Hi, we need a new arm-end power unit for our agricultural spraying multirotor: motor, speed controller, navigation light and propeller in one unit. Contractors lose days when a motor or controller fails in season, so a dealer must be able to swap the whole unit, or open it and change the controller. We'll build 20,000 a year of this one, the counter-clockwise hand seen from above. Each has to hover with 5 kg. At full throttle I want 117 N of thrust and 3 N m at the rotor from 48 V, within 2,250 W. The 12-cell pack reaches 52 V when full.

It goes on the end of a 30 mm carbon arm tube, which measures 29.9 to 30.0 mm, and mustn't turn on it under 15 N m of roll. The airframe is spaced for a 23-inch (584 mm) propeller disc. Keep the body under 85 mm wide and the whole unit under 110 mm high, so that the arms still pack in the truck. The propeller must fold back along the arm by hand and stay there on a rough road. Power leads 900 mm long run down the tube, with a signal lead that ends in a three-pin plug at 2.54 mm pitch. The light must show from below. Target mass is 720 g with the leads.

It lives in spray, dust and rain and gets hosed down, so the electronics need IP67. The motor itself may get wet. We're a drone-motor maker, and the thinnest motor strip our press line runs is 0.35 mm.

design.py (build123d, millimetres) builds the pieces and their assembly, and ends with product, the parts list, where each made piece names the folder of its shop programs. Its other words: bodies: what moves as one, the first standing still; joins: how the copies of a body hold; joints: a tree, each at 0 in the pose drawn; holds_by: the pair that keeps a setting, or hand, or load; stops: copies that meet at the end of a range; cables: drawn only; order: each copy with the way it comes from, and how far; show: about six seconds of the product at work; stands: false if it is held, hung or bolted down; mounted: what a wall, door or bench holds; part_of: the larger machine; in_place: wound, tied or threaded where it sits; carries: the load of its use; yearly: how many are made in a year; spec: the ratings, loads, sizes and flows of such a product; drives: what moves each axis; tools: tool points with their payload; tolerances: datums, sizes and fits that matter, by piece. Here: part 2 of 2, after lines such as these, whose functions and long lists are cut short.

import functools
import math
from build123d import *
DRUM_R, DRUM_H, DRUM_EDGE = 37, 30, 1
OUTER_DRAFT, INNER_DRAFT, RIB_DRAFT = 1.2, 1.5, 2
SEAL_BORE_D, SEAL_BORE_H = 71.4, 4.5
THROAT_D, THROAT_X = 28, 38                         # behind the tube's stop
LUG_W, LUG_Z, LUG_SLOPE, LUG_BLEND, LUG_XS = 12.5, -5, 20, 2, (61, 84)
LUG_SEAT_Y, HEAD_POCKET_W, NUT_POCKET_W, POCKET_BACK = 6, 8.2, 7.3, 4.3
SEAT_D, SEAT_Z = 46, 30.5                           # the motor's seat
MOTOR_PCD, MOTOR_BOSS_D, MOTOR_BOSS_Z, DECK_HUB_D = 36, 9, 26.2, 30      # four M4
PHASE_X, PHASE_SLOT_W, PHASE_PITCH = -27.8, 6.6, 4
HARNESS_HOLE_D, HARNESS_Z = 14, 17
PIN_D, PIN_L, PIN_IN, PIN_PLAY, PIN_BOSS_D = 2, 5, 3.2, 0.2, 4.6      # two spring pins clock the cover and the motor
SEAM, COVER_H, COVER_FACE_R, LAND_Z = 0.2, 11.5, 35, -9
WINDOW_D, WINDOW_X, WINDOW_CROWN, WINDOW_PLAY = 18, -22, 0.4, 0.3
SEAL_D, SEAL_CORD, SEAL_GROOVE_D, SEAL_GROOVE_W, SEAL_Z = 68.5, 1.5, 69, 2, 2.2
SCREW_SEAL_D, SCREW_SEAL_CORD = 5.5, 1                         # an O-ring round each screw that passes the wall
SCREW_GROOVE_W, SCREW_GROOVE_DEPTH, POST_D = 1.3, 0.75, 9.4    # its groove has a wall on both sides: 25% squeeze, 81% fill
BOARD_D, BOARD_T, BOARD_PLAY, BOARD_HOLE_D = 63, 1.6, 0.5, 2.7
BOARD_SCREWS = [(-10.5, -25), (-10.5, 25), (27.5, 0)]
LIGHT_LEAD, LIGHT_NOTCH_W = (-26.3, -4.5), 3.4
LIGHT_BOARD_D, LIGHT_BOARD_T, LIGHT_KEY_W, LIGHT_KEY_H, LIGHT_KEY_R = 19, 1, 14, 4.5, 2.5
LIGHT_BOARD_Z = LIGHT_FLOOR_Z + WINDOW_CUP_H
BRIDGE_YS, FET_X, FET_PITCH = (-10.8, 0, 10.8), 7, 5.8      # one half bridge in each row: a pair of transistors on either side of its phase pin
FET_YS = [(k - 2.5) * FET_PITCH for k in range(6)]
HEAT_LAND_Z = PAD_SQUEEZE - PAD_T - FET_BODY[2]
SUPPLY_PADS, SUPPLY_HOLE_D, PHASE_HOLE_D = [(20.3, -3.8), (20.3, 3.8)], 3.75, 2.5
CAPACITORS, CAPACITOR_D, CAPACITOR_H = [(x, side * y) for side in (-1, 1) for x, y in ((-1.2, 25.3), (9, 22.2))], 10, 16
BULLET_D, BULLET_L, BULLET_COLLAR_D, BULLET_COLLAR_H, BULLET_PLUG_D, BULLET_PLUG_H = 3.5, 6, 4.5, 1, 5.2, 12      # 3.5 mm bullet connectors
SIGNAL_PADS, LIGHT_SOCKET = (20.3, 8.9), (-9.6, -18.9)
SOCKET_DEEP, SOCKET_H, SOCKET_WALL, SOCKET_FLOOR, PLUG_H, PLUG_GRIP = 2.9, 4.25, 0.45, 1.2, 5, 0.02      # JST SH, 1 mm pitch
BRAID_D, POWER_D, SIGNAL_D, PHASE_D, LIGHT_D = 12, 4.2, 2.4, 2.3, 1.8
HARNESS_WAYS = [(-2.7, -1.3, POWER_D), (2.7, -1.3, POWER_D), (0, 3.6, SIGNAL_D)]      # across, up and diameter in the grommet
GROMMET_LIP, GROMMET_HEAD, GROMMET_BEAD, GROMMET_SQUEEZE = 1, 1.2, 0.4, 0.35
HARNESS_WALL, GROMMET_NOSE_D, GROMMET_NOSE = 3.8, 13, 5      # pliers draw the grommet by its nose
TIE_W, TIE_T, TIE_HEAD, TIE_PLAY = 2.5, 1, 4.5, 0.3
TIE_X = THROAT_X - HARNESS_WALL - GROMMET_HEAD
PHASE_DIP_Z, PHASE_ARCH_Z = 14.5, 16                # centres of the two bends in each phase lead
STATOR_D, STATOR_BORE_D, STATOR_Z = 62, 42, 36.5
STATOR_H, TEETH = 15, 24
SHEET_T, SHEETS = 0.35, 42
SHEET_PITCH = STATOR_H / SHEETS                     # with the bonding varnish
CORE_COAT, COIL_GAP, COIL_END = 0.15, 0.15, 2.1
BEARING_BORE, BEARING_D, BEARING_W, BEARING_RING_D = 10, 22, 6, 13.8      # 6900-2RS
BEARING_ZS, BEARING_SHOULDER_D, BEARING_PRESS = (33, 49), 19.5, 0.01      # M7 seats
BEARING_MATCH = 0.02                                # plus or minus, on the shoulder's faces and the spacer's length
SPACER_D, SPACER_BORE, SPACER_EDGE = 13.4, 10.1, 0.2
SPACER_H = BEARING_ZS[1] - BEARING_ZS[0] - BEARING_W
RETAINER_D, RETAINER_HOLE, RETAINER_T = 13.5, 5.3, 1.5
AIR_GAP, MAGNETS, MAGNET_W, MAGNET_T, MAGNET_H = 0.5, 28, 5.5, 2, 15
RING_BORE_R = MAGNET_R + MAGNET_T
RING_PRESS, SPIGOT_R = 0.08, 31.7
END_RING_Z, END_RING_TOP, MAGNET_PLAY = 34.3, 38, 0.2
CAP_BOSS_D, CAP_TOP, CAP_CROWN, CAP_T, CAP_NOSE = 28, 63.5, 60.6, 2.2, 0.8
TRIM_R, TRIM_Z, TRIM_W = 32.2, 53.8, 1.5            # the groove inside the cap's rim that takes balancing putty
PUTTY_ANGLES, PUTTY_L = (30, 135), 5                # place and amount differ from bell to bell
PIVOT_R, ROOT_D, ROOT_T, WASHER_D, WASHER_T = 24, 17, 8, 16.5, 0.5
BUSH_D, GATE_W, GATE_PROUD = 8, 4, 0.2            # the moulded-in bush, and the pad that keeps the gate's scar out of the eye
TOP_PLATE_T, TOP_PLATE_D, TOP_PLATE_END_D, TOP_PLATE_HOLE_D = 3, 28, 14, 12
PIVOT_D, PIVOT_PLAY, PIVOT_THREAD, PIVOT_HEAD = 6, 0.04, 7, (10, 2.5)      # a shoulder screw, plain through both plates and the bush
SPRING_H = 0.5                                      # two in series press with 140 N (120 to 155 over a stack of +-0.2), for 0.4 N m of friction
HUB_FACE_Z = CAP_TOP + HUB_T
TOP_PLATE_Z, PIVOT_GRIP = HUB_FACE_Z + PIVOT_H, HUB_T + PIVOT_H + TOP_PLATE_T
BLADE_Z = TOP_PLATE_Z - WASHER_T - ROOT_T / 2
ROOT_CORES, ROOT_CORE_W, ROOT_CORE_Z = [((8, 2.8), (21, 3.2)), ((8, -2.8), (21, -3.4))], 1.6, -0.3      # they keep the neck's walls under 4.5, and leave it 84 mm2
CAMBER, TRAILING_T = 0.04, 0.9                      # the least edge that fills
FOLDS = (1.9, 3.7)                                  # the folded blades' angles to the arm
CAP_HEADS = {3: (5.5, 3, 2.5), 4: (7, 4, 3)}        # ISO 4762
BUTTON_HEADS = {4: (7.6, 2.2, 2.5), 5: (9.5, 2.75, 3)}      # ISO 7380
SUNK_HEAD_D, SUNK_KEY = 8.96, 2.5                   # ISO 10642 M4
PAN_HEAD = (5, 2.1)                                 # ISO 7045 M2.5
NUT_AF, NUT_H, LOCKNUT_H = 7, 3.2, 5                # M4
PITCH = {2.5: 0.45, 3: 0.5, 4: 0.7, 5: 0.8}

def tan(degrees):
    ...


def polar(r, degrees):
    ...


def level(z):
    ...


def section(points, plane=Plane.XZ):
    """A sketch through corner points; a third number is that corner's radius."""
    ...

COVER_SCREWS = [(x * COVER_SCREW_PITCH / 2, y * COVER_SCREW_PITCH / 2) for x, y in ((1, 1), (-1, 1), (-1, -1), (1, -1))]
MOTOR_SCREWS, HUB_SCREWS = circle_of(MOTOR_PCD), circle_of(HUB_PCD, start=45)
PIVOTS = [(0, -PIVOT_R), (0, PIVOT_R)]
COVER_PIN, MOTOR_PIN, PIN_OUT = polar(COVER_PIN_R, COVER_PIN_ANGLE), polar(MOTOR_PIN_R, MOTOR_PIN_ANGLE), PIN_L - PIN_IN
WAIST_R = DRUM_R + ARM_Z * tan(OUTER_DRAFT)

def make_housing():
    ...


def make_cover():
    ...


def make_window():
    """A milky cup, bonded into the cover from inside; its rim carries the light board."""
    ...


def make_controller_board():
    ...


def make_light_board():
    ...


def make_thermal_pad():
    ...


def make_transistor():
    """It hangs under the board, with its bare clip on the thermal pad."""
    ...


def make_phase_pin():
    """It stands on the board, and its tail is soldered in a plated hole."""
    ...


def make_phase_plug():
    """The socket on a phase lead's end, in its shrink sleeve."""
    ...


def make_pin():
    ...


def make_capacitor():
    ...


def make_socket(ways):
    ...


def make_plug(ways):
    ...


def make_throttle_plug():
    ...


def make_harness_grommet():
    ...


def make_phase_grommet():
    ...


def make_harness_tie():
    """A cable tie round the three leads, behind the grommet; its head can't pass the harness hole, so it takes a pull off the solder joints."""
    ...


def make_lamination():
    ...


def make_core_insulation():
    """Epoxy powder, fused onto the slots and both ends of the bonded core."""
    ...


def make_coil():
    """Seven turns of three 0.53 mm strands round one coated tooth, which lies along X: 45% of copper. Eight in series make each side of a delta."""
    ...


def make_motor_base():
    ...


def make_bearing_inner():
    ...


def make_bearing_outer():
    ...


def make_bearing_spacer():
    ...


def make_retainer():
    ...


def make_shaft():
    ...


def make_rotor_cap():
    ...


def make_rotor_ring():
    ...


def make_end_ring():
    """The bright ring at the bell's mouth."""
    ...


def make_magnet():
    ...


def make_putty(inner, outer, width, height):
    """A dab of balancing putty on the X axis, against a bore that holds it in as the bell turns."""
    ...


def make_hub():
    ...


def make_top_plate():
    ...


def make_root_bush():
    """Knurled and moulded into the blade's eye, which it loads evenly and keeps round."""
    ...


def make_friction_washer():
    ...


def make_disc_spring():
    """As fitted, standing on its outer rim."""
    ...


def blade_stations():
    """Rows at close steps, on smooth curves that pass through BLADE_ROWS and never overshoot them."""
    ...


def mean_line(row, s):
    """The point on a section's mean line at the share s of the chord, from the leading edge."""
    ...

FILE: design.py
def aerofoil(row):
    """A cambered four-digit section with a blunt trailing edge, which fills out toward the root."""
    thick, full = row[5:]

    def half(s):
        wing = (thick - 0.3 * TRAILING_T) * (1.4845 * s ** 0.5 - 0.63 * s - 1.758 * s ** 2 + 1.4215 * s ** 3 - 0.518 * s ** 4) + TRAILING_T / 2 * s
        root = thick / 2 * (1 - (1 - 1.94 * s) ** 4) ** 0.5
        return Vector(0, 0, (1 - full) * wing + full * root)

    shares = [(1 - math.cos(math.pi * k / 10)) / 2 for k in range(11)]
    points = [mean_line(row, s) + half(s) for s in shares[::-1]] + [mean_line(row, s) - half(s) for s in shares[1:]]
    return Wire([Edge.make_spline(points, parameters=list(range(len(points)))), Edge.make_line(points[-1], points[0])])


def root_cores():
    with BuildPart() as cores:
        with BuildSketch(level(ROOT_CORE_Z)):
            for a, b in ROOT_CORES:
                SlotCenterPoint(((a[0] + b[0]) / 2, (a[1] + b[1]) / 2), b, ROOT_CORE_W)
        extrude(amount=ROOT_T, taper=-RIB_DRAFT)
        fillet(cores.edges().group_by(Axis.Z)[0], 0.6)
    return cores.part


@functools.cache
def make_blade():
    """Along X from its pivot; it lifts toward +Z when it moves toward +Y."""
    with BuildPart() as blade:
        add(Solid.make_loft([aerofoil(row) for row in blade_stations()]))
        r, lean = ROOT_D / 2, ROOT_T / 2 * tan(INNER_DRAFT)
        revolve(section([(0, -ROOT_T / 2), (r - lean, -ROOT_T / 2), (r, 0), (r - lean, ROOT_T / 2), (0, ROOT_T / 2)], Plane.XZ.rotated((0, 0, 180))), Axis.Z)
        Box(r + GATE_PROUD, GATE_W, GATE_W, align=(Align.MAX, Align.CENTER, Align.CENTER))
        Hole(BUSH_D / 2)
        add(root_cores(), mode=Mode.SUBTRACT)
    return blade.part


def threaded(head, d, length, key, top, socket):
    """A socket screw: the head's outline from the axis out and down to the shank, then the shank with its point."""
    with BuildPart() as screw:
        revolve(section([(0, top), *head, (d / 2, -length + 0.12 * d), (0.38 * d, -length), (0, -length)]), Axis.Z)
        with BuildSketch(level(top)):
            RegularPolygon(key / 2, 6, major_radius=False)
        extrude(amount=-socket, mode=Mode.SUBTRACT)
    return screw.part


def make_cap_screw(d, length):
    across, high, key = CAP_HEADS[d]
    return threaded([(0.45 * across, high), (across / 2, 0.9 * high), (across / 2, 0), (d / 2, 0)], d, length, key, high, 0.55 * high)


def make_button_screw(d, length):
    across, high, key = BUTTON_HEADS[d]
    return threaded([(0.27 * across, high), (0.45 * across, 0.45 * high, high), (across / 2, 0.15 * high), (across / 2, 0), (d / 2, 0)], d, length, key, high, 0.6 * high)


def make_pivot_bolt():
    (across, high), r, plain = PIVOT_HEAD, (PIVOT_D - PIVOT_PLAY) / 2, PIVOT_GRIP
    shank = [(across / 2 - 0.4, high), (across / 2, high - 0.4), (across / 2, 0), (r, 0), (r, 0.3 - plain), (r - 0.3, -plain), (4 / 2, -plain)]
    return threaded(shank, 4, plain + PIVOT_THREAD, 3, high, 0.8 * high)


def make_cover_screw(length):
    return threaded([(SUNK_HEAD_D / 2, 0), (4 / 2, (4 - SUNK_HEAD_D) / 2)], 4, length, SUNK_KEY, 0, 1.6)


def make_board_screw(length):
    across, high = PAN_HEAD
    with BuildPart() as screw:
        revolve(section([(0, high), (0.3 * across, high), (across / 2, 0.45 * high), (across / 2, 0), (2.5 / 2, 0), (2.5 / 2, 0.3 - length), (2.5 / 2 - 0.3, -length), (0, -length)]), Axis.Z)
        with BuildSketch(level(high)):
            for turn in (0, 90):
                Rectangle(across / 2, 0.6, rotation=turn)
        extrude(amount=-high * 0.6, mode=Mode.SUBTRACT)
    return screw.part


def make_locknut():
    flat, corner, c = NUT_AF / 2, NUT_AF / 3 ** 0.5, 0.43
    collar = [(flat - 0.2, NUT_H), (flat - 0.2, LOCKNUT_H - 0.5), (flat - 0.7, LOCKNUT_H), (4 / 2, LOCKNUT_H)]
    with BuildPart() as nut:
        revolve(section([(4 / 2, 0), (flat - 0.05, 0), (corner + 0.05, c), (corner + 0.05, NUT_H - c), (flat - 0.05, NUT_H), *collar]), Axis.Z)
        with BuildSketch():
            RegularPolygon(flat, 6, major_radius=False)
        extrude(amount=LOCKNUT_H, mode=Mode.INTERSECT)
    return nut.part


def make_o_ring(d, cord):
    with BuildPart() as seal:
        Torus((d + cord) / 2, cord / 2)
    return seal.part


LIE = Pos(0, 0, WAIST_R) * Rot(-90, 0, 0)
UP, DOWN, OUT = [0, 1, 0], [0, -1, 0], [1, 0, 0]      # toward the propeller, the cover and the clamp's mouth
FLIP = (180, 0, 0)


def at(x=0, y=0, z=0, turn=(0, 0, 0)):
    return LIE * Pos(x, y, z) * Rot(*turn)


def spot(x, y, z):
    return [x, z, WAIST_R - y]


def way(*steps):
    """A cable's points, each with its heading, from the pieces' frame."""
    return [["frame", spot(*p), [h[0], h[2], -h[1]]] for p, h in steps]


HARNESS_RUN = [(54, 16.5, 37), (70, 13.9, 34.3), (86, 11, 31.5), (97, 9.7, 30), (135, 10.5, 26.5), (173, 8, 22), (210, 2.5, 14.5), (247, -7, 7.5), (276, -23, 6)]
BRAID_START = 2      # it begins just inside the mouth, so that the grommet can slide 40 mm back along bare leads
COIL_AT, COIL_R, COIL_PITCH, COIL_START = (353, -3), 62, 14, 233
BRAID_END, POWER_END, SIGNAL_END = 19, 22, 31      # in steps of 30 degrees round the coil: leads of 900 and 1,000 mm


def coiled(step, out=0, z=BRAID_D / 2):
    """A point of the coil, and its heading."""
    r, angle = COIL_R - COIL_PITCH * step / 12 + out, COIL_START + 30 * step
    x, y = polar(r, angle)
    return [COIL_AT[0] + x, COIL_AT[1] + y, z], [*polar(1, angle + 90 + math.degrees(COIL_PITCH / math.tau / r)), 0]


def harness(across=0, up=0, d=BRAID_D, end=BRAID_END):
    """The braid, or a lead that lies beside its middle and runs on past its end."""
    run = [Vector(p) for p in HARNESS_RUN] + [Vector(coiled(0)[0])]
    headings = [Vector(OUT)] + [(b - a).normalized() for a, b in zip(run, run[2:])]
    points = [["frame", list(p + Vector(0, up, -across)), list(h)] for p, h in zip(run, headings)]
    for step in range(end + 1):
        inside = step <= BRAID_END
        points.append(["frame", *coiled(step, -up if inside else across - up, BRAID_D / 2 - across if inside else d / 2)])
    return points


def into_harness(k, start, end):
    """Lead k from the board out through its grommet and along the braid."""
    across, up, d = HARNESS_WAYS[k]
    z = HARNESS_Z + up
    return way(*start, ((THROAT_X - HARNESS_WALL, across, z), (1, 0, 0)), ((THROAT_X + GROMMET_HEAD + GROMMET_NOSE, across, z), (1, 0, 0))) + harness(0.8 * across, 0.8 * up, d, end)


def phase_lead(k):
    """From the coils down to its plug in a preformed S, 67 mm long, which straightens to let the plug 30 mm out of the housing."""
    start, end = Vector(PHASE_X, (k - 1) * PHASE_PITCH, 0), Vector(0, BRIDGE_YS[k], 0)
    along, bend = (end - start).normalized(), (end - start).length / 4

    def on_arc(middle, z, angle, sense):
        (out, up), (ahead, rise) = polar(bend, angle), polar(sense, angle + 90)
        return tuple(start + along * (middle + out) + Vector(0, 0, z + up)), tuple(along * ahead + Vector(0, 0, rise))

    dip = [on_arc(bend, PHASE_DIP_Z, angle, 1) for angle in range(180, 361, 45)]
    arch = [on_arc(3 * bend, PHASE_ARCH_Z, angle, -1) for angle in range(135, -1, -45)]
    return way(((start.X, start.Y, STATOR_Z - COIL_END), (0, 0, -1)), *dip, *arch, ((end.X, end.Y, BULLET_Z + BULLET_PLUG_H), (0, 0, -1)))


def signal_lead():
    across, up, d = HARNESS_WAYS[2]
    return into_harness(2, [((*SIGNAL_PADS, BOARD_T), (0, 0, 1)), ((20.3, 8.4, 10), (0.05, -0.2, 1)), ((23, 4.2, 18), (0.55, -0.6, 0.58)), ((TIE_X - TIE_W / 2, across, HARNESS_Z + up), (1, 0, 0))], SIGNAL_END)


def light_lead():
    return way(((*LIGHT_LEAD, LIGHT_BOARD_Z + LIGHT_BOARD_T), (0, 0, 1)), ((*LIGHT_LEAD, BOARD_T), (0, 0, 1)), ((-24.5, -9.3, 9.5), (0.45, -0.65, 0.6)),
               ((-15.5, -15.5, 15), (0.85, -0.5, 0)), ((*LIGHT_SOCKET, PLUG_TOP), (0, 0, -1)))


def inward(k):
    """Magnet k's way out of its seat: toward the axis, then out of the bell's mouth."""
    x, y = polar(1.5 * MAGNET_T, 360 * k / MAGNETS)
    return [[-x, 0, y], [0, -25, 0]]


PLUG_TOP, BULLET_Z = BOARD_T + SOCKET_FLOOR + PLUG_H, BOARD_T + BULLET_COLLAR_H
SHEET_NAMES = [f"Lamination-{k + 1}" for k in range(SHEETS)]


def copies(name, count):
    return [f"{name}-{k + 1}" for k in range(count)]


def put(names, side, travel):
    return {"put": names.split(", ") if isinstance(names, str) else names, "from": side, "travel": travel}


def made(name, material, finish, **more):
    return {name: {"folder": name.lower().replace(" ", "_"), "material": material, "finish": finish, **more}}


def bought(name, what, finish="stainless steel", **more):
    return {name: {"bought": what, "finish": finish, **more}}


def thread(d, start, end):
    return {"threads": [{"male": True, "d": d, "pitch": PITCH[d], "from": [0, 0, start], "to": [0, 0, end]}]}


if __name__ == "__main__":
    lamination, coil, magnet, blade = make_lamination(), make_coil(), make_magnet(), make_blade()
    inner_ring, outer_ring, transistor, capacitor = make_bearing_inner(), make_bearing_outer(), make_transistor(), make_capacitor()
    cover_screw, clamp_bolt, locknut, board_screw = make_cover_screw(20), make_cap_screw(4, 18), make_locknut(), make_board_screw(5)
    motor_screw, hub_screw, pivot_bolt = make_button_screw(4, 12), make_cap_screw(3, 22), make_pivot_bolt()
    bush, washer, screw_seal = make_root_bush(), make_friction_washer(), make_o_ring(SCREW_SEAL_D, SCREW_SEAL_CORD)
    pin, phase_pin, phase_plug, pad = make_pin(), make_phase_pin(), make_phase_plug(), make_thermal_pad()
    disc_spring, plug_at = make_disc_spring(), coiled(SIGNAL_END, -0.8 * HARNESS_WAYS[2][1], 0)
    assembly = Compound(children=[
        at() * make_housing(),  # Housing-1
        at() * make_cover(),  # Cover-1
        at(WINDOW_X) * make_window(),  # Window-1
        at(z=SEAL_Z) * make_o_ring(SEAL_D, SEAL_CORD),  # Cover seal-1
        *[at(x, y, z - SCREW_GROOVE_DEPTH / 2) * screw_seal for places, z in ((COVER_SCREWS, SEAL_BORE_H), (MOTOR_SCREWS, SEAT_Z)) for x, y in places],  # Screw seal
        *[at(x, y, LAND_Z, FLIP) * cover_screw for x, y in COVER_SCREWS],  # Cover screw
        *[place * pin for place in (at(*COVER_PIN, SEAL_BORE_H - PIN_OUT), at(*MOTOR_PIN, SEAT_Z - PIN_IN))],  # Locating pin
        *[at(x, -LUG_SEAT_Y, LUG_Z, (90, 0, 0)) * clamp_bolt for x in LUG_XS],  # Clamp bolt
        *[at(x, LUG_SEAT_Y, LUG_Z, (-90, 0, 30)) * locknut for x in LUG_XS],  # Clamp nut
        at(THROAT_X, 0, HARNESS_Z, (0, 90, 0)) * make_harness_grommet(),  # Harness grommet-1
        at(TIE_X, 0, HARNESS_Z, (0, 90, 0)) * make_harness_tie(),  # Harness tie-1
        at(PHASE_X, 0, DRUM_H) * make_phase_grommet(),  # Phase grommet-1
        at() * make_controller_board(),  # Controller board-1
        *[at(x, y) * transistor for y in FET_YS for x in (FET_X, -FET_X)],  # Power transistor
        *[at(x, y, BOARD_T) * capacitor for x, y in CAPACITORS],  # Bulk capacitor
        *[at(0, y, BOARD_T) * phase_pin for y in BRIDGE_YS],  # Phase pin
        *[at(0, y, BULLET_Z) * phase_plug for y in BRIDGE_YS],  # Phase plug
        at(*LIGHT_SOCKET, BOARD_T) * make_socket(5),  # Light socket-1
        at(*LIGHT_SOCKET, BOARD_T + SOCKET_FLOOR) * make_plug(5),  # Light plug-1
        *[at(x, y, BOARD_T) * board_screw for x, y in BOARD_SCREWS],  # Board screw
        *[at(x, 0, HEAT_LAND_Z) * pad for x in (FET_X, -FET_X)],  # Thermal pad
        at(WINDOW_X, 0, LIGHT_BOARD_Z) * make_light_board(),  # Light board-1
        Pos(*plug_at[0]) * Rot(0, 0, COIL_START + 30 * SIGNAL_END + 90) * make_throttle_plug(),  # Throttle plug-1
        at() * make_motor_base(),  # Motor base-1
        *[at(x, y, MOTOR_BOSS_Z, FLIP) * motor_screw for x, y in MOTOR_SCREWS],  # Motor screw
        *[at(z=STATOR_Z + k * SHEET_PITCH) * lamination for k in range(SHEETS)],  # Lamination
        at(z=STATOR_Z + STATOR_H / 2) * make_core_insulation(),  # Core insulation-1
        *[at(0, 0, STATOR_Z + STATOR_H / 2, (0, 0, 360 * k / TEETH)) * coil for k in range(TEETH)],  # Coil
        *[at(z=z) * outer_ring for z in BEARING_ZS],  # Bearing outer ring
        *[at(z=z) * inner_ring for z in BEARING_ZS],  # Bearing inner ring
        at(z=BEARING_ZS[1] - SPACER_H / 2) * make_bearing_spacer(),  # Bearing spacer-1
        at() * make_shaft(),  # Shaft-1
        at(z=BEARING_ZS[0] - RETAINER_T) * make_retainer(),  # Retainer-1
        at(0, 0, BEARING_ZS[0] - RETAINER_T, FLIP) * make_button_screw(5, 10),  # Retainer screw-1
        at() * make_rotor_cap(),  # Rotor cap-1
        at() * make_rotor_ring(),  # Rotor ring-1
        at() * make_end_ring(),  # End ring-1
        *[at(0, 0, STATOR_Z, (0, 0, 360 * k / MAGNETS)) * magnet for k in range(MAGNETS)],  # Magnet
        at(0, 0, TRIM_Z, (0, 0, PUTTY_ANGLES[0])) * make_putty(TRIM_R - 1, TRIM_R, 2 * PUTTY_L, TRIM_W),  # Cap putty-1
        at(0, 0, END_RING_TOP, (0, 0, PUTTY_ANGLES[1])) * make_putty(SPIGOT_R, RING_BORE_R, 1.5, PUTTY_L),  # Ring putty-1
        at() * make_hub(),  # Hub-1
        at(z=TOP_PLATE_Z) * make_top_plate(),  # Top plate-1
        *[at(x, y, TOP_PLATE_Z + TOP_PLATE_T) * hub_screw for x, y in HUB_SCREWS],  # Hub screw
        *[at(x, y, BLADE_Z - ROOT_T / 2) * bush for x, y in PIVOTS],  # Root bush
        *[at(x, y, z, turn) * disc_spring for z, turn in ((HUB_FACE_Z, (0, 0, 0)), (HUB_FACE_Z + 2 * SPRING_H, FLIP)) for x, y in PIVOTS],  # Disc spring
        *[at(x, y, z) * washer for z in (BLADE_Z - ROOT_T / 2 - WASHER_T, BLADE_Z + ROOT_T / 2) for x, y in PIVOTS],  # Friction washer
        *[at(x, y, CAP_TOP, FLIP) * pivot_bolt for x, y in PIVOTS],  # Pivot bolt
        *[at(x, y, TOP_PLATE_Z + TOP_PLATE_T) * locknut for x, y in PIVOTS],  # Pivot nut
        *[at(x, y, BLADE_Z, (0, 0, -fold)) * blade for (x, y), fold in zip(PIVOTS, FOLDS)],  # Blade
    ])

BLADE_RANGES = ([-197, 6], [-4, 206])      # from folded: to the hub's boss one way, to the other folded blade the other way

product = {
    "name": "Propulsion set for an agricultural multirotor",
    "yearly": 20000,
    "part_of": "agricultural multirotor",
    "stands": False,
    "mounted": ["Housing-1"],
    "pieces": {
        **made("Housing", "aluminium A380", "black paint"),
        **made("Cover", "aluminium A380", "black paint"),
        **made("Window", "PC", "#8f8bb4 plastic"),
        **made("Harness grommet", "silicone", "black rubber"),
        **made("Phase grommet", "silicone", "black rubber"),
        **made("Controller board", "FR4", "green"),
        **made("Light board", "FR4", "white"),
        **made("Thermal pad", "silicone", "#7f9cc0 rubber"),      # ceramic-filled, 5 W/mK
        **made("Motor base", "aluminium A380", "aluminium"),
        **made("Lamination", "electrical steel M270-35A", "steel"),
        **made("Bearing spacer", "aluminium 6061-T6", "aluminium"),      # it grows with heat as the shoulder between the outer rings does
        **made("Shaft", "stainless steel 420", "stainless steel"),
        **made("Retainer", "stainless steel 304", "stainless steel"),
        **made("Rotor cap", "aluminium 6061-T6", "aluminium"),
        **made("Rotor ring", "mild steel S235", "black paint"),
        **made("End ring", "aluminium 6061-T6", "aluminium"),
        **made("Hub", "aluminium 6061-T6", "aluminium"),
        **made("Top plate", "aluminium 6061-T6", "aluminium"),
        **made("Root bush", "phosphor bronze", "bronze"),
        **made("Friction washer", "PET", "white plastic"),
        # 1,780 N and the thrust at 6,200 rpm give 38 MPa at the bush and 49 in the neck; moist PA6-GF30 bears 105
        **made("Blade", "PA6-GF30", "black plastic"),
        **bought("Cover seal", "ORING 68.5x1.5", "black rubber", material="silicone"),
        **bought("Screw seal", "ORING 5.5x1", "black rubber", material="silicone"),
        **bought("Locating pin", "spring pin ISO 8752 2 x 5", material="stainless spring steel 301", grams=0.1),
        **bought("Cover screw", "ISO10642 M4x20"),
        **bought("Clamp bolt", "ISO4762 M4x18"),      # tightened to 1 N m over the locknut's running torque: they hold the arm tube against 25 N m of roll, with 120 MPa at the inner lug's root
        **bought("Clamp nut", "ISO10511 M4"),
        **bought("Board screw", "ISO7045 M2.5x5"),
        **bought("Motor screw", "ISO7380 M4x12"),
        **bought("Retainer screw", "ISO7380 M5x10"),
        **bought("Hub screw", "ISO4762 M3x22"),
        **bought("Pivot bolt", "low-head shoulder screw 6 x 16, M4, hardened stainless", material="stainless steel 420", grams=5.5, **thread(4, -PIVOT_GRIP, -PIVOT_GRIP - PIVOT_THREAD)),
        **bought("Disc spring", "disc spring DIN 2093 C12.5, 12.5 x 6.2 x 0.35", material="stainless spring steel 301", grams=0.25),
        **bought("Pivot nut", "ISO10511 M4"),
        **bought("Bearing outer ring", "BEARING 6900", "steel", grams=6.5),      # 9.5 g the bearing, with its balls and seals
        **bought("Bearing inner ring", "BEARING 6900", "steel", grams=3),
        **bought("Core insulation", "epoxy resin coating powder, class H", "#2f7d4f plastic", material="epoxy resin", grams=2),
        **bought("Coil", "enamelled copper winding wire 3 x 0.53, class 200", "copper", material="copper", grams=1.85),      # the wire is bought; the maker winds it
        **bought("Magnet", "neodymium arc magnet N42UH 15 x 5.5 x 2, nickel plated", "nickel", material="neodymium", grams=1.2),
        **bought("Cap putty", "epoxy resin balancing putty, 10 mm dab", "#2f6fb5 plastic", material="epoxy resin", grams=0.03),
        **bought("Ring putty", "epoxy resin balancing putty, 5 mm dab", "#2f6fb5 plastic", material="epoxy resin", grams=0.03),
        # 2.2 W each at 3 N m; through clip and pad, 8 K/W, they run 18 K over the cover
        **bought("Power transistor", "MOSFET BSC040N10NS5SC 100 V 140 A, dual-side cooled SuperSO8", "black plastic", grams=0.1),
        # 12 A of ripple in hover are 3 A and 0.1 W a can; a burst at full thrust, 5 A and 0.3 W
        **bought("Bulk capacitor", "hybrid polymer capacitor 180 uF 63 V 125 C, 5 A ripple, 10 x 16", "aluminium", grams=2),
        **bought("Phase pin", "bullet connector pin 3.5 mm 60 A, board mount", "gold", material="brass C360", grams=0.7),
        **bought("Phase plug", "bullet connector plug 3.5 mm 60 A, sleeved", "black plastic", material="brass C360", grams=0.7),
        **bought("Light socket", "JST SH socket, 5 way", "#e8e0cc plastic", material="PA6", grams=0.1),
        **bought("Light plug", "JST SH plug, 5 way", "white plastic", material="PA6", grams=0.1),
        **bought("Harness tie", "cable tie 2.5 x 100, cut short", "black plastic", material="PA6", grams=0.2),
        **bought("Throttle plug", "JR servo plug, 3 way", "black plastic", material="PA6", grams=0.5),
    },
    "bodies": {
        "frame": ["Housing-1"],
        "rotor": ["Shaft-1", "Bearing spacer-1", "Retainer-1", "Retainer screw-1", "Rotor cap-1", "Rotor ring-1", "End ring-1", "Hub-1", "Top plate-1",
                  *copies("Bearing inner ring", 2), *copies("Magnet", MAGNETS), "Cap putty-1", "Ring putty-1", *copies("Hub screw", 4),
                  *copies("Disc spring", 4), *copies("Friction washer", 4), *copies("Pivot bolt", 2), *copies("Pivot nut", 2)],
        "upper blade": ["Blade-1", "Root bush-1"],
        "lower blade": ["Blade-2", "Root bush-2"],
    },
    # Every screw without a locknut is set with medium threadlocker, which is not listed as a join
    "joins": [
        ["Window-1", "Cover-1", "glue"], ["Light board-1", "Window-1", "glue"],
        ["Light board-1", "Cover-1", "glue"],      # its key is bedded on the ledge in heat-conducting, neutral-cure silicone
        *[[pad, "Cover-1", "glue"] for pad in copies("Thermal pad", 2)],      # they stick by their own tack and peel off
        *[[pin, "Housing-1", "press"] for pin in copies("Locating pin", 2)],
        ["Harness grommet-1", "Housing-1", "press"], ["Phase grommet-1", "Housing-1", "press"],      # squeezed 15% onto their leads, and held by a bead as well
        # the capacitors are also stuck down with silicone
        *[[part, "Controller board-1", "solder"] for part in [*copies("Power transistor", 12), *copies("Bulk capacitor", 4), *copies("Phase pin", 3), "Light socket-1"]],
        *[[plug, pin, "press"] for plug, pin in zip(copies("Phase plug", 3), copies("Phase pin", 3))], ["Light plug-1", "Light socket-1", "press"],
        *[[sheet, above, "glue"] for sheet, above in zip(SHEET_NAMES, SHEET_NAMES[1:])],      # their varnish bakes them into one core
        ["Core insulation-1", SHEET_NAMES[-1], "glue"], *[[sheet, "Motor base-1", "glue"] for sheet in SHEET_NAMES],
        *[[coil, "Core insulation-1", "tie"] for coil in copies("Coil", TEETH)],
        *[[ring, "Motor base-1", "press"] for ring in copies("Bearing outer ring", 2)],      # lightly, to a shoulder, with retaining compound
        ["Shaft-1", "Rotor cap-1", "press"],      # it centres the bell; the shaft's head carries the lift, and no torque passes here
        ["Rotor ring-1", "Rotor cap-1", "press"], ["End ring-1", "Rotor ring-1", "press"],
        *[[magnet, "Rotor ring-1", "glue"] for magnet in copies("Magnet", MAGNETS)],      # the same epoxy bonds them to the teeth of cap and end ring
        ["Cap putty-1", "Rotor cap-1", "glue"], ["Ring putty-1", "Rotor ring-1", "glue"],
        *[[blade, bush, "overmould"] for blade, bush in zip(copies("Blade", 2), copies("Root bush", 2))],
    ],
    # Shoulder and spacer match within the bearings' axial play, so that the retainer screw clamps the inner rings and not the balls.
    "tolerances": {
        "Motor base": {"features": [{"at": [(BEARING_SHOULDER_D + BEARING_D) / 4, 0, z], "place": BEARING_MATCH} for z in (BEARING_ZS[0] + BEARING_W, BEARING_ZS[1])]},
        "Bearing spacer": {"datums": [[(SPACER_BORE + SPACER_D) / 4, 0, -SPACER_H / 2], [0, 0, 0]],
                           "features": [{"at": [(SPACER_BORE + SPACER_D) / 4, 0, SPACER_H / 2], "place": BEARING_MATCH}]},
    },
    "joints": [
        {"name": "rotor", "type": "hinge", "on": "frame", "moves": "rotor", "at": spot(0, 0, STATOR_Z + STATOR_H / 2), "axis": UP},
        *[{"name": f"{side} fold", "type": "hinge", "on": "rotor", "moves": f"{side} blade", "at": spot(*PIVOTS[k], BLADE_Z), "axis": UP, "range": BLADE_RANGES[k],
           "holds_by": [f"Friction washer-{k + 1}", f"Blade-{k + 1}"]} for k, side in enumerate(("upper", "lower"))],      # pressed by the disc springs
    ],
    "stops": [
        {"joint": "upper fold", "at": BLADE_RANGES[0][0], "between": ["Blade-1", "Hub-1"]}, {"joint": "upper fold", "at": BLADE_RANGES[0][1], "between": ["Blade-1", "Blade-2"]},
        {"joint": "lower fold", "at": BLADE_RANGES[1][0], "between": ["Blade-2", "Blade-1"]}, {"joint": "lower fold", "at": BLADE_RANGES[1][1], "between": ["Blade-2", "Hub-1"]},
    ],
    # 24 slots, 28 poles, 180 rpm/V, 0.053 N m/A, direct drive; the blades take 1.3 N m for 5 kgf at 4,150 rpm, and 3 N m for 11.6 kgf at 6,200 rpm
    "drives": [{"joint": "rotor", "by": ["Coil-1", "Magnet-1"], "rated": 1.4, "peak": 3, "speed": 6200 * 6, "brake": False}],
    "tools": [{"on": "Hub-1", "at": spot(0, 0, BLADE_Z), "payload_kg": 5}],
    "carries": [{"on": ["Hub-1"], "newtons": 117, "way": UP}],

    # Rails: 44.4 V (52 V at most), 47 A at full throttle, from the aircraft's 12-cell pack by the red and black 12 AWG leads to J1 and J2;
    #   12 V, 0.3 A from the step-down converter U5 for the gate drivers and the light; 3.3 V, 60 mA from U6 for the controller U1.
    # Motor: three half bridges Q1 to Q12 (100 V, two side by side), driven by U2 to U4, by three 14 AWG leads in fluoropolymer, plugged onto J3 to J5.
    #   Each lead's strands are filled with solder at the winding, under a glue-lined sleeve, so that no water creeps along them.
    # Sensors: two shunts under each half bridge, read at their pads by the amplifiers U9 to U11, dividers on the supply and the phases and a thermistor,
    #   all on the board. No encoder, brake or fan.
    # Throttle: pulses of 1,100 to 1,940 us by the signal lead, soldered into J6, through the optocoupler U7; the speed goes back through U8,
    #   so the lead's ground is parted from the power return. Light: five-core lead from J7.
    # Stop: lowest throttle or a lost signal turns all transistors off; the aircraft's battery plug isolates the unit.
    # Protection: the controller limits current, voltage and heat, and D1 clamps surges; the unit has no fuse of its own.
    "cables": [
        {"d": BRAID_D, "finish": "black fabric", "through": harness()[BRAID_START:]},
        *[{"d": POWER_D, "finish": colour, "through": into_harness(k, [((*SUPPLY_PADS[k], BOARD_T), (0, 0, 1))], POWER_END)} for k, colour in enumerate(("red rubber", "black rubber"))],
        {"d": SIGNAL_D, "finish": "grey rubber", "through": signal_lead()},
        *[{"d": PHASE_D, "finish": colour, "through": phase_lead(k)} for k, colour in enumerate(("blue rubber", "yellow rubber", "orange rubber"))],
        {"d": LIGHT_D, "finish": "white rubber", "through": light_lead()},
    ],
    "order": [
        {"group": "core", "steps": [
            {"put": [SHEET_NAMES[0]]}, *[put([sheet], UP, 5) for sheet in SHEET_NAMES[1:]], {"put": ["Core insulation-1"], "in_place": "poured"},
            *[{"put": [coil], "in_place": "wound"} for coil in copies("Coil", TEETH)]]},
        {"group": "stator", "steps": [
            {"put": ["Motor base-1"]}, put("@core", UP, 25), put("Bearing outer ring-2, Bearing inner ring-2", UP, 10), put("Bearing spacer-1", DOWN, 25),
            put("Bearing outer ring-1, Bearing inner ring-1", DOWN, 15)]},
        # A toothed mandrel in the cap's seats clocks the end ring as it is pressed, and the magnets go in afterwards, from inside.
        # The bell is then spun on the balancing machine and trimmed with putty in two planes, to 1.3 g mm (G6.3).
        {"group": "bell", "steps": [
            {"put": ["Rotor cap-1"]}, put("Shaft-1", UP, 35), put("Rotor ring-1", DOWN, 25), put("End ring-1", DOWN, 10),
            *[{"put": [magnet], "path": inward(k)} for k, magnet in enumerate(copies("Magnet", MAGNETS))],
            {"put": ["Cap putty-1", "Ring putty-1"], "in_place": "poured"}]},
        {"group": "motor", "steps": [{"put": ["@stator"]}, put("@bell", UP, 30), put("Retainer-1", DOWN, 10), put("Retainer screw-1", DOWN, 15)]},
        # The blades are paired on a moment scale, within 10 g mm. The built propeller is balanced on an arbor in the hub's bore,
        # to 2 g mm, by scraping the heavy blade's underside near its tip (30 mg at most).
        *[{"group": f"blade {k}", "steps": [{"put": [f"Root bush-{k}"]}, put(f"Blade-{k}", UP, 10)]} for k in (1, 2)],      # moulded over its bush
        {"group": "propeller", "steps": [
            {"put": ["Hub-1"]}, put(copies("Pivot bolt", 2), DOWN, 25), put("Disc spring-1, Disc spring-2", UP, 25), put("Disc spring-3, Disc spring-4", UP, 25),
            put("Friction washer-1, Friction washer-2", UP, 25), put("@blade 2", UP, 35), put("@blade 1", UP, 35),
            put("Friction washer-3, Friction washer-4", UP, 15), put("Top plate-1", UP, 15), put(copies("Pivot nut", 2), UP, 10)]},
        # The supply and signal leads are soldered in on the bench and tied, before the board is tested and coated.
        {"group": "controller", "steps": [
            {"put": ["Controller board-1"]}, put(copies("Power transistor", 12), DOWN, 5), put([*copies("Bulk capacitor", 4), *copies("Phase pin", 3), "Light socket-1"], UP, 5)]},
        {"put": ["Housing-1"]}, put("Locating pin-1", DOWN, 15), put("Locating pin-2", UP, 10), put("Phase grommet-1", UP, 10),
        put(copies("Screw seal", 8)[4:], UP, 10), put("@motor", UP, 10), put(copies("Motor screw", 4), DOWN, 55),
        # The harness is fed out through its bare hole, where it runs freely while the phase leads are plugged on and the cover is shut.
        {"group": "cover", "steps": [
            {"put": ["Cover-1"]}, put("Window-1", UP, 20), put("Light board-1", UP, 15), put(copies("Thermal pad", 2), UP, 10), put("@controller", UP, 10),
            put(copies("Board screw", 3), UP, 25), put("Light plug-1", UP, 20), put("Cover seal-1", UP, 25), put(copies("Screw seal", 4), UP, 25),
            put(copies("Phase plug", 3), UP, 20)]},
        {"put": ["Harness tie-1"], "in_place": "tied"}, put("@cover", DOWN, 35), put(copies("Cover screw", 4), DOWN, 25),
        # Its grommet slides down the leads and is pressed home last, in sight from the mouth; for service it is drawn first. Braid and plug follow it.
        put("Harness grommet-1", OUT, 65), {"put": ["Throttle plug-1"], "from": [0, 0, 1], "travel": 10},
        put(copies("Clamp nut", 2), [0, 0, -1], 15), put(copies("Clamp bolt", 2), [0, 0, 1], 30), put("@propeller", UP, 10), put(copies("Hub screw", 4), UP, 28),
    ],
    "show": [
        {"move": {"upper fold": FOLDS[0] - 90, "lower fold": FOLDS[1] + 90}, "seconds": 1.5},
        {"light": True, "seconds": 0.5},
        {"move": {"rotor": 360}, "seconds": 1.5},
        {"move": {"rotor": 2160}, "seconds": 2.5, "steady": True},
    ],
    "spec": {
        "grams": 720,
        "volts": 48, "watts": 2250,
        "ip": 67,
        "loads": [{"on": "Hub-1", "newtons": 117, "way": UP}, {"joint": "rotor", "newton_metres": 3}],
    },
}
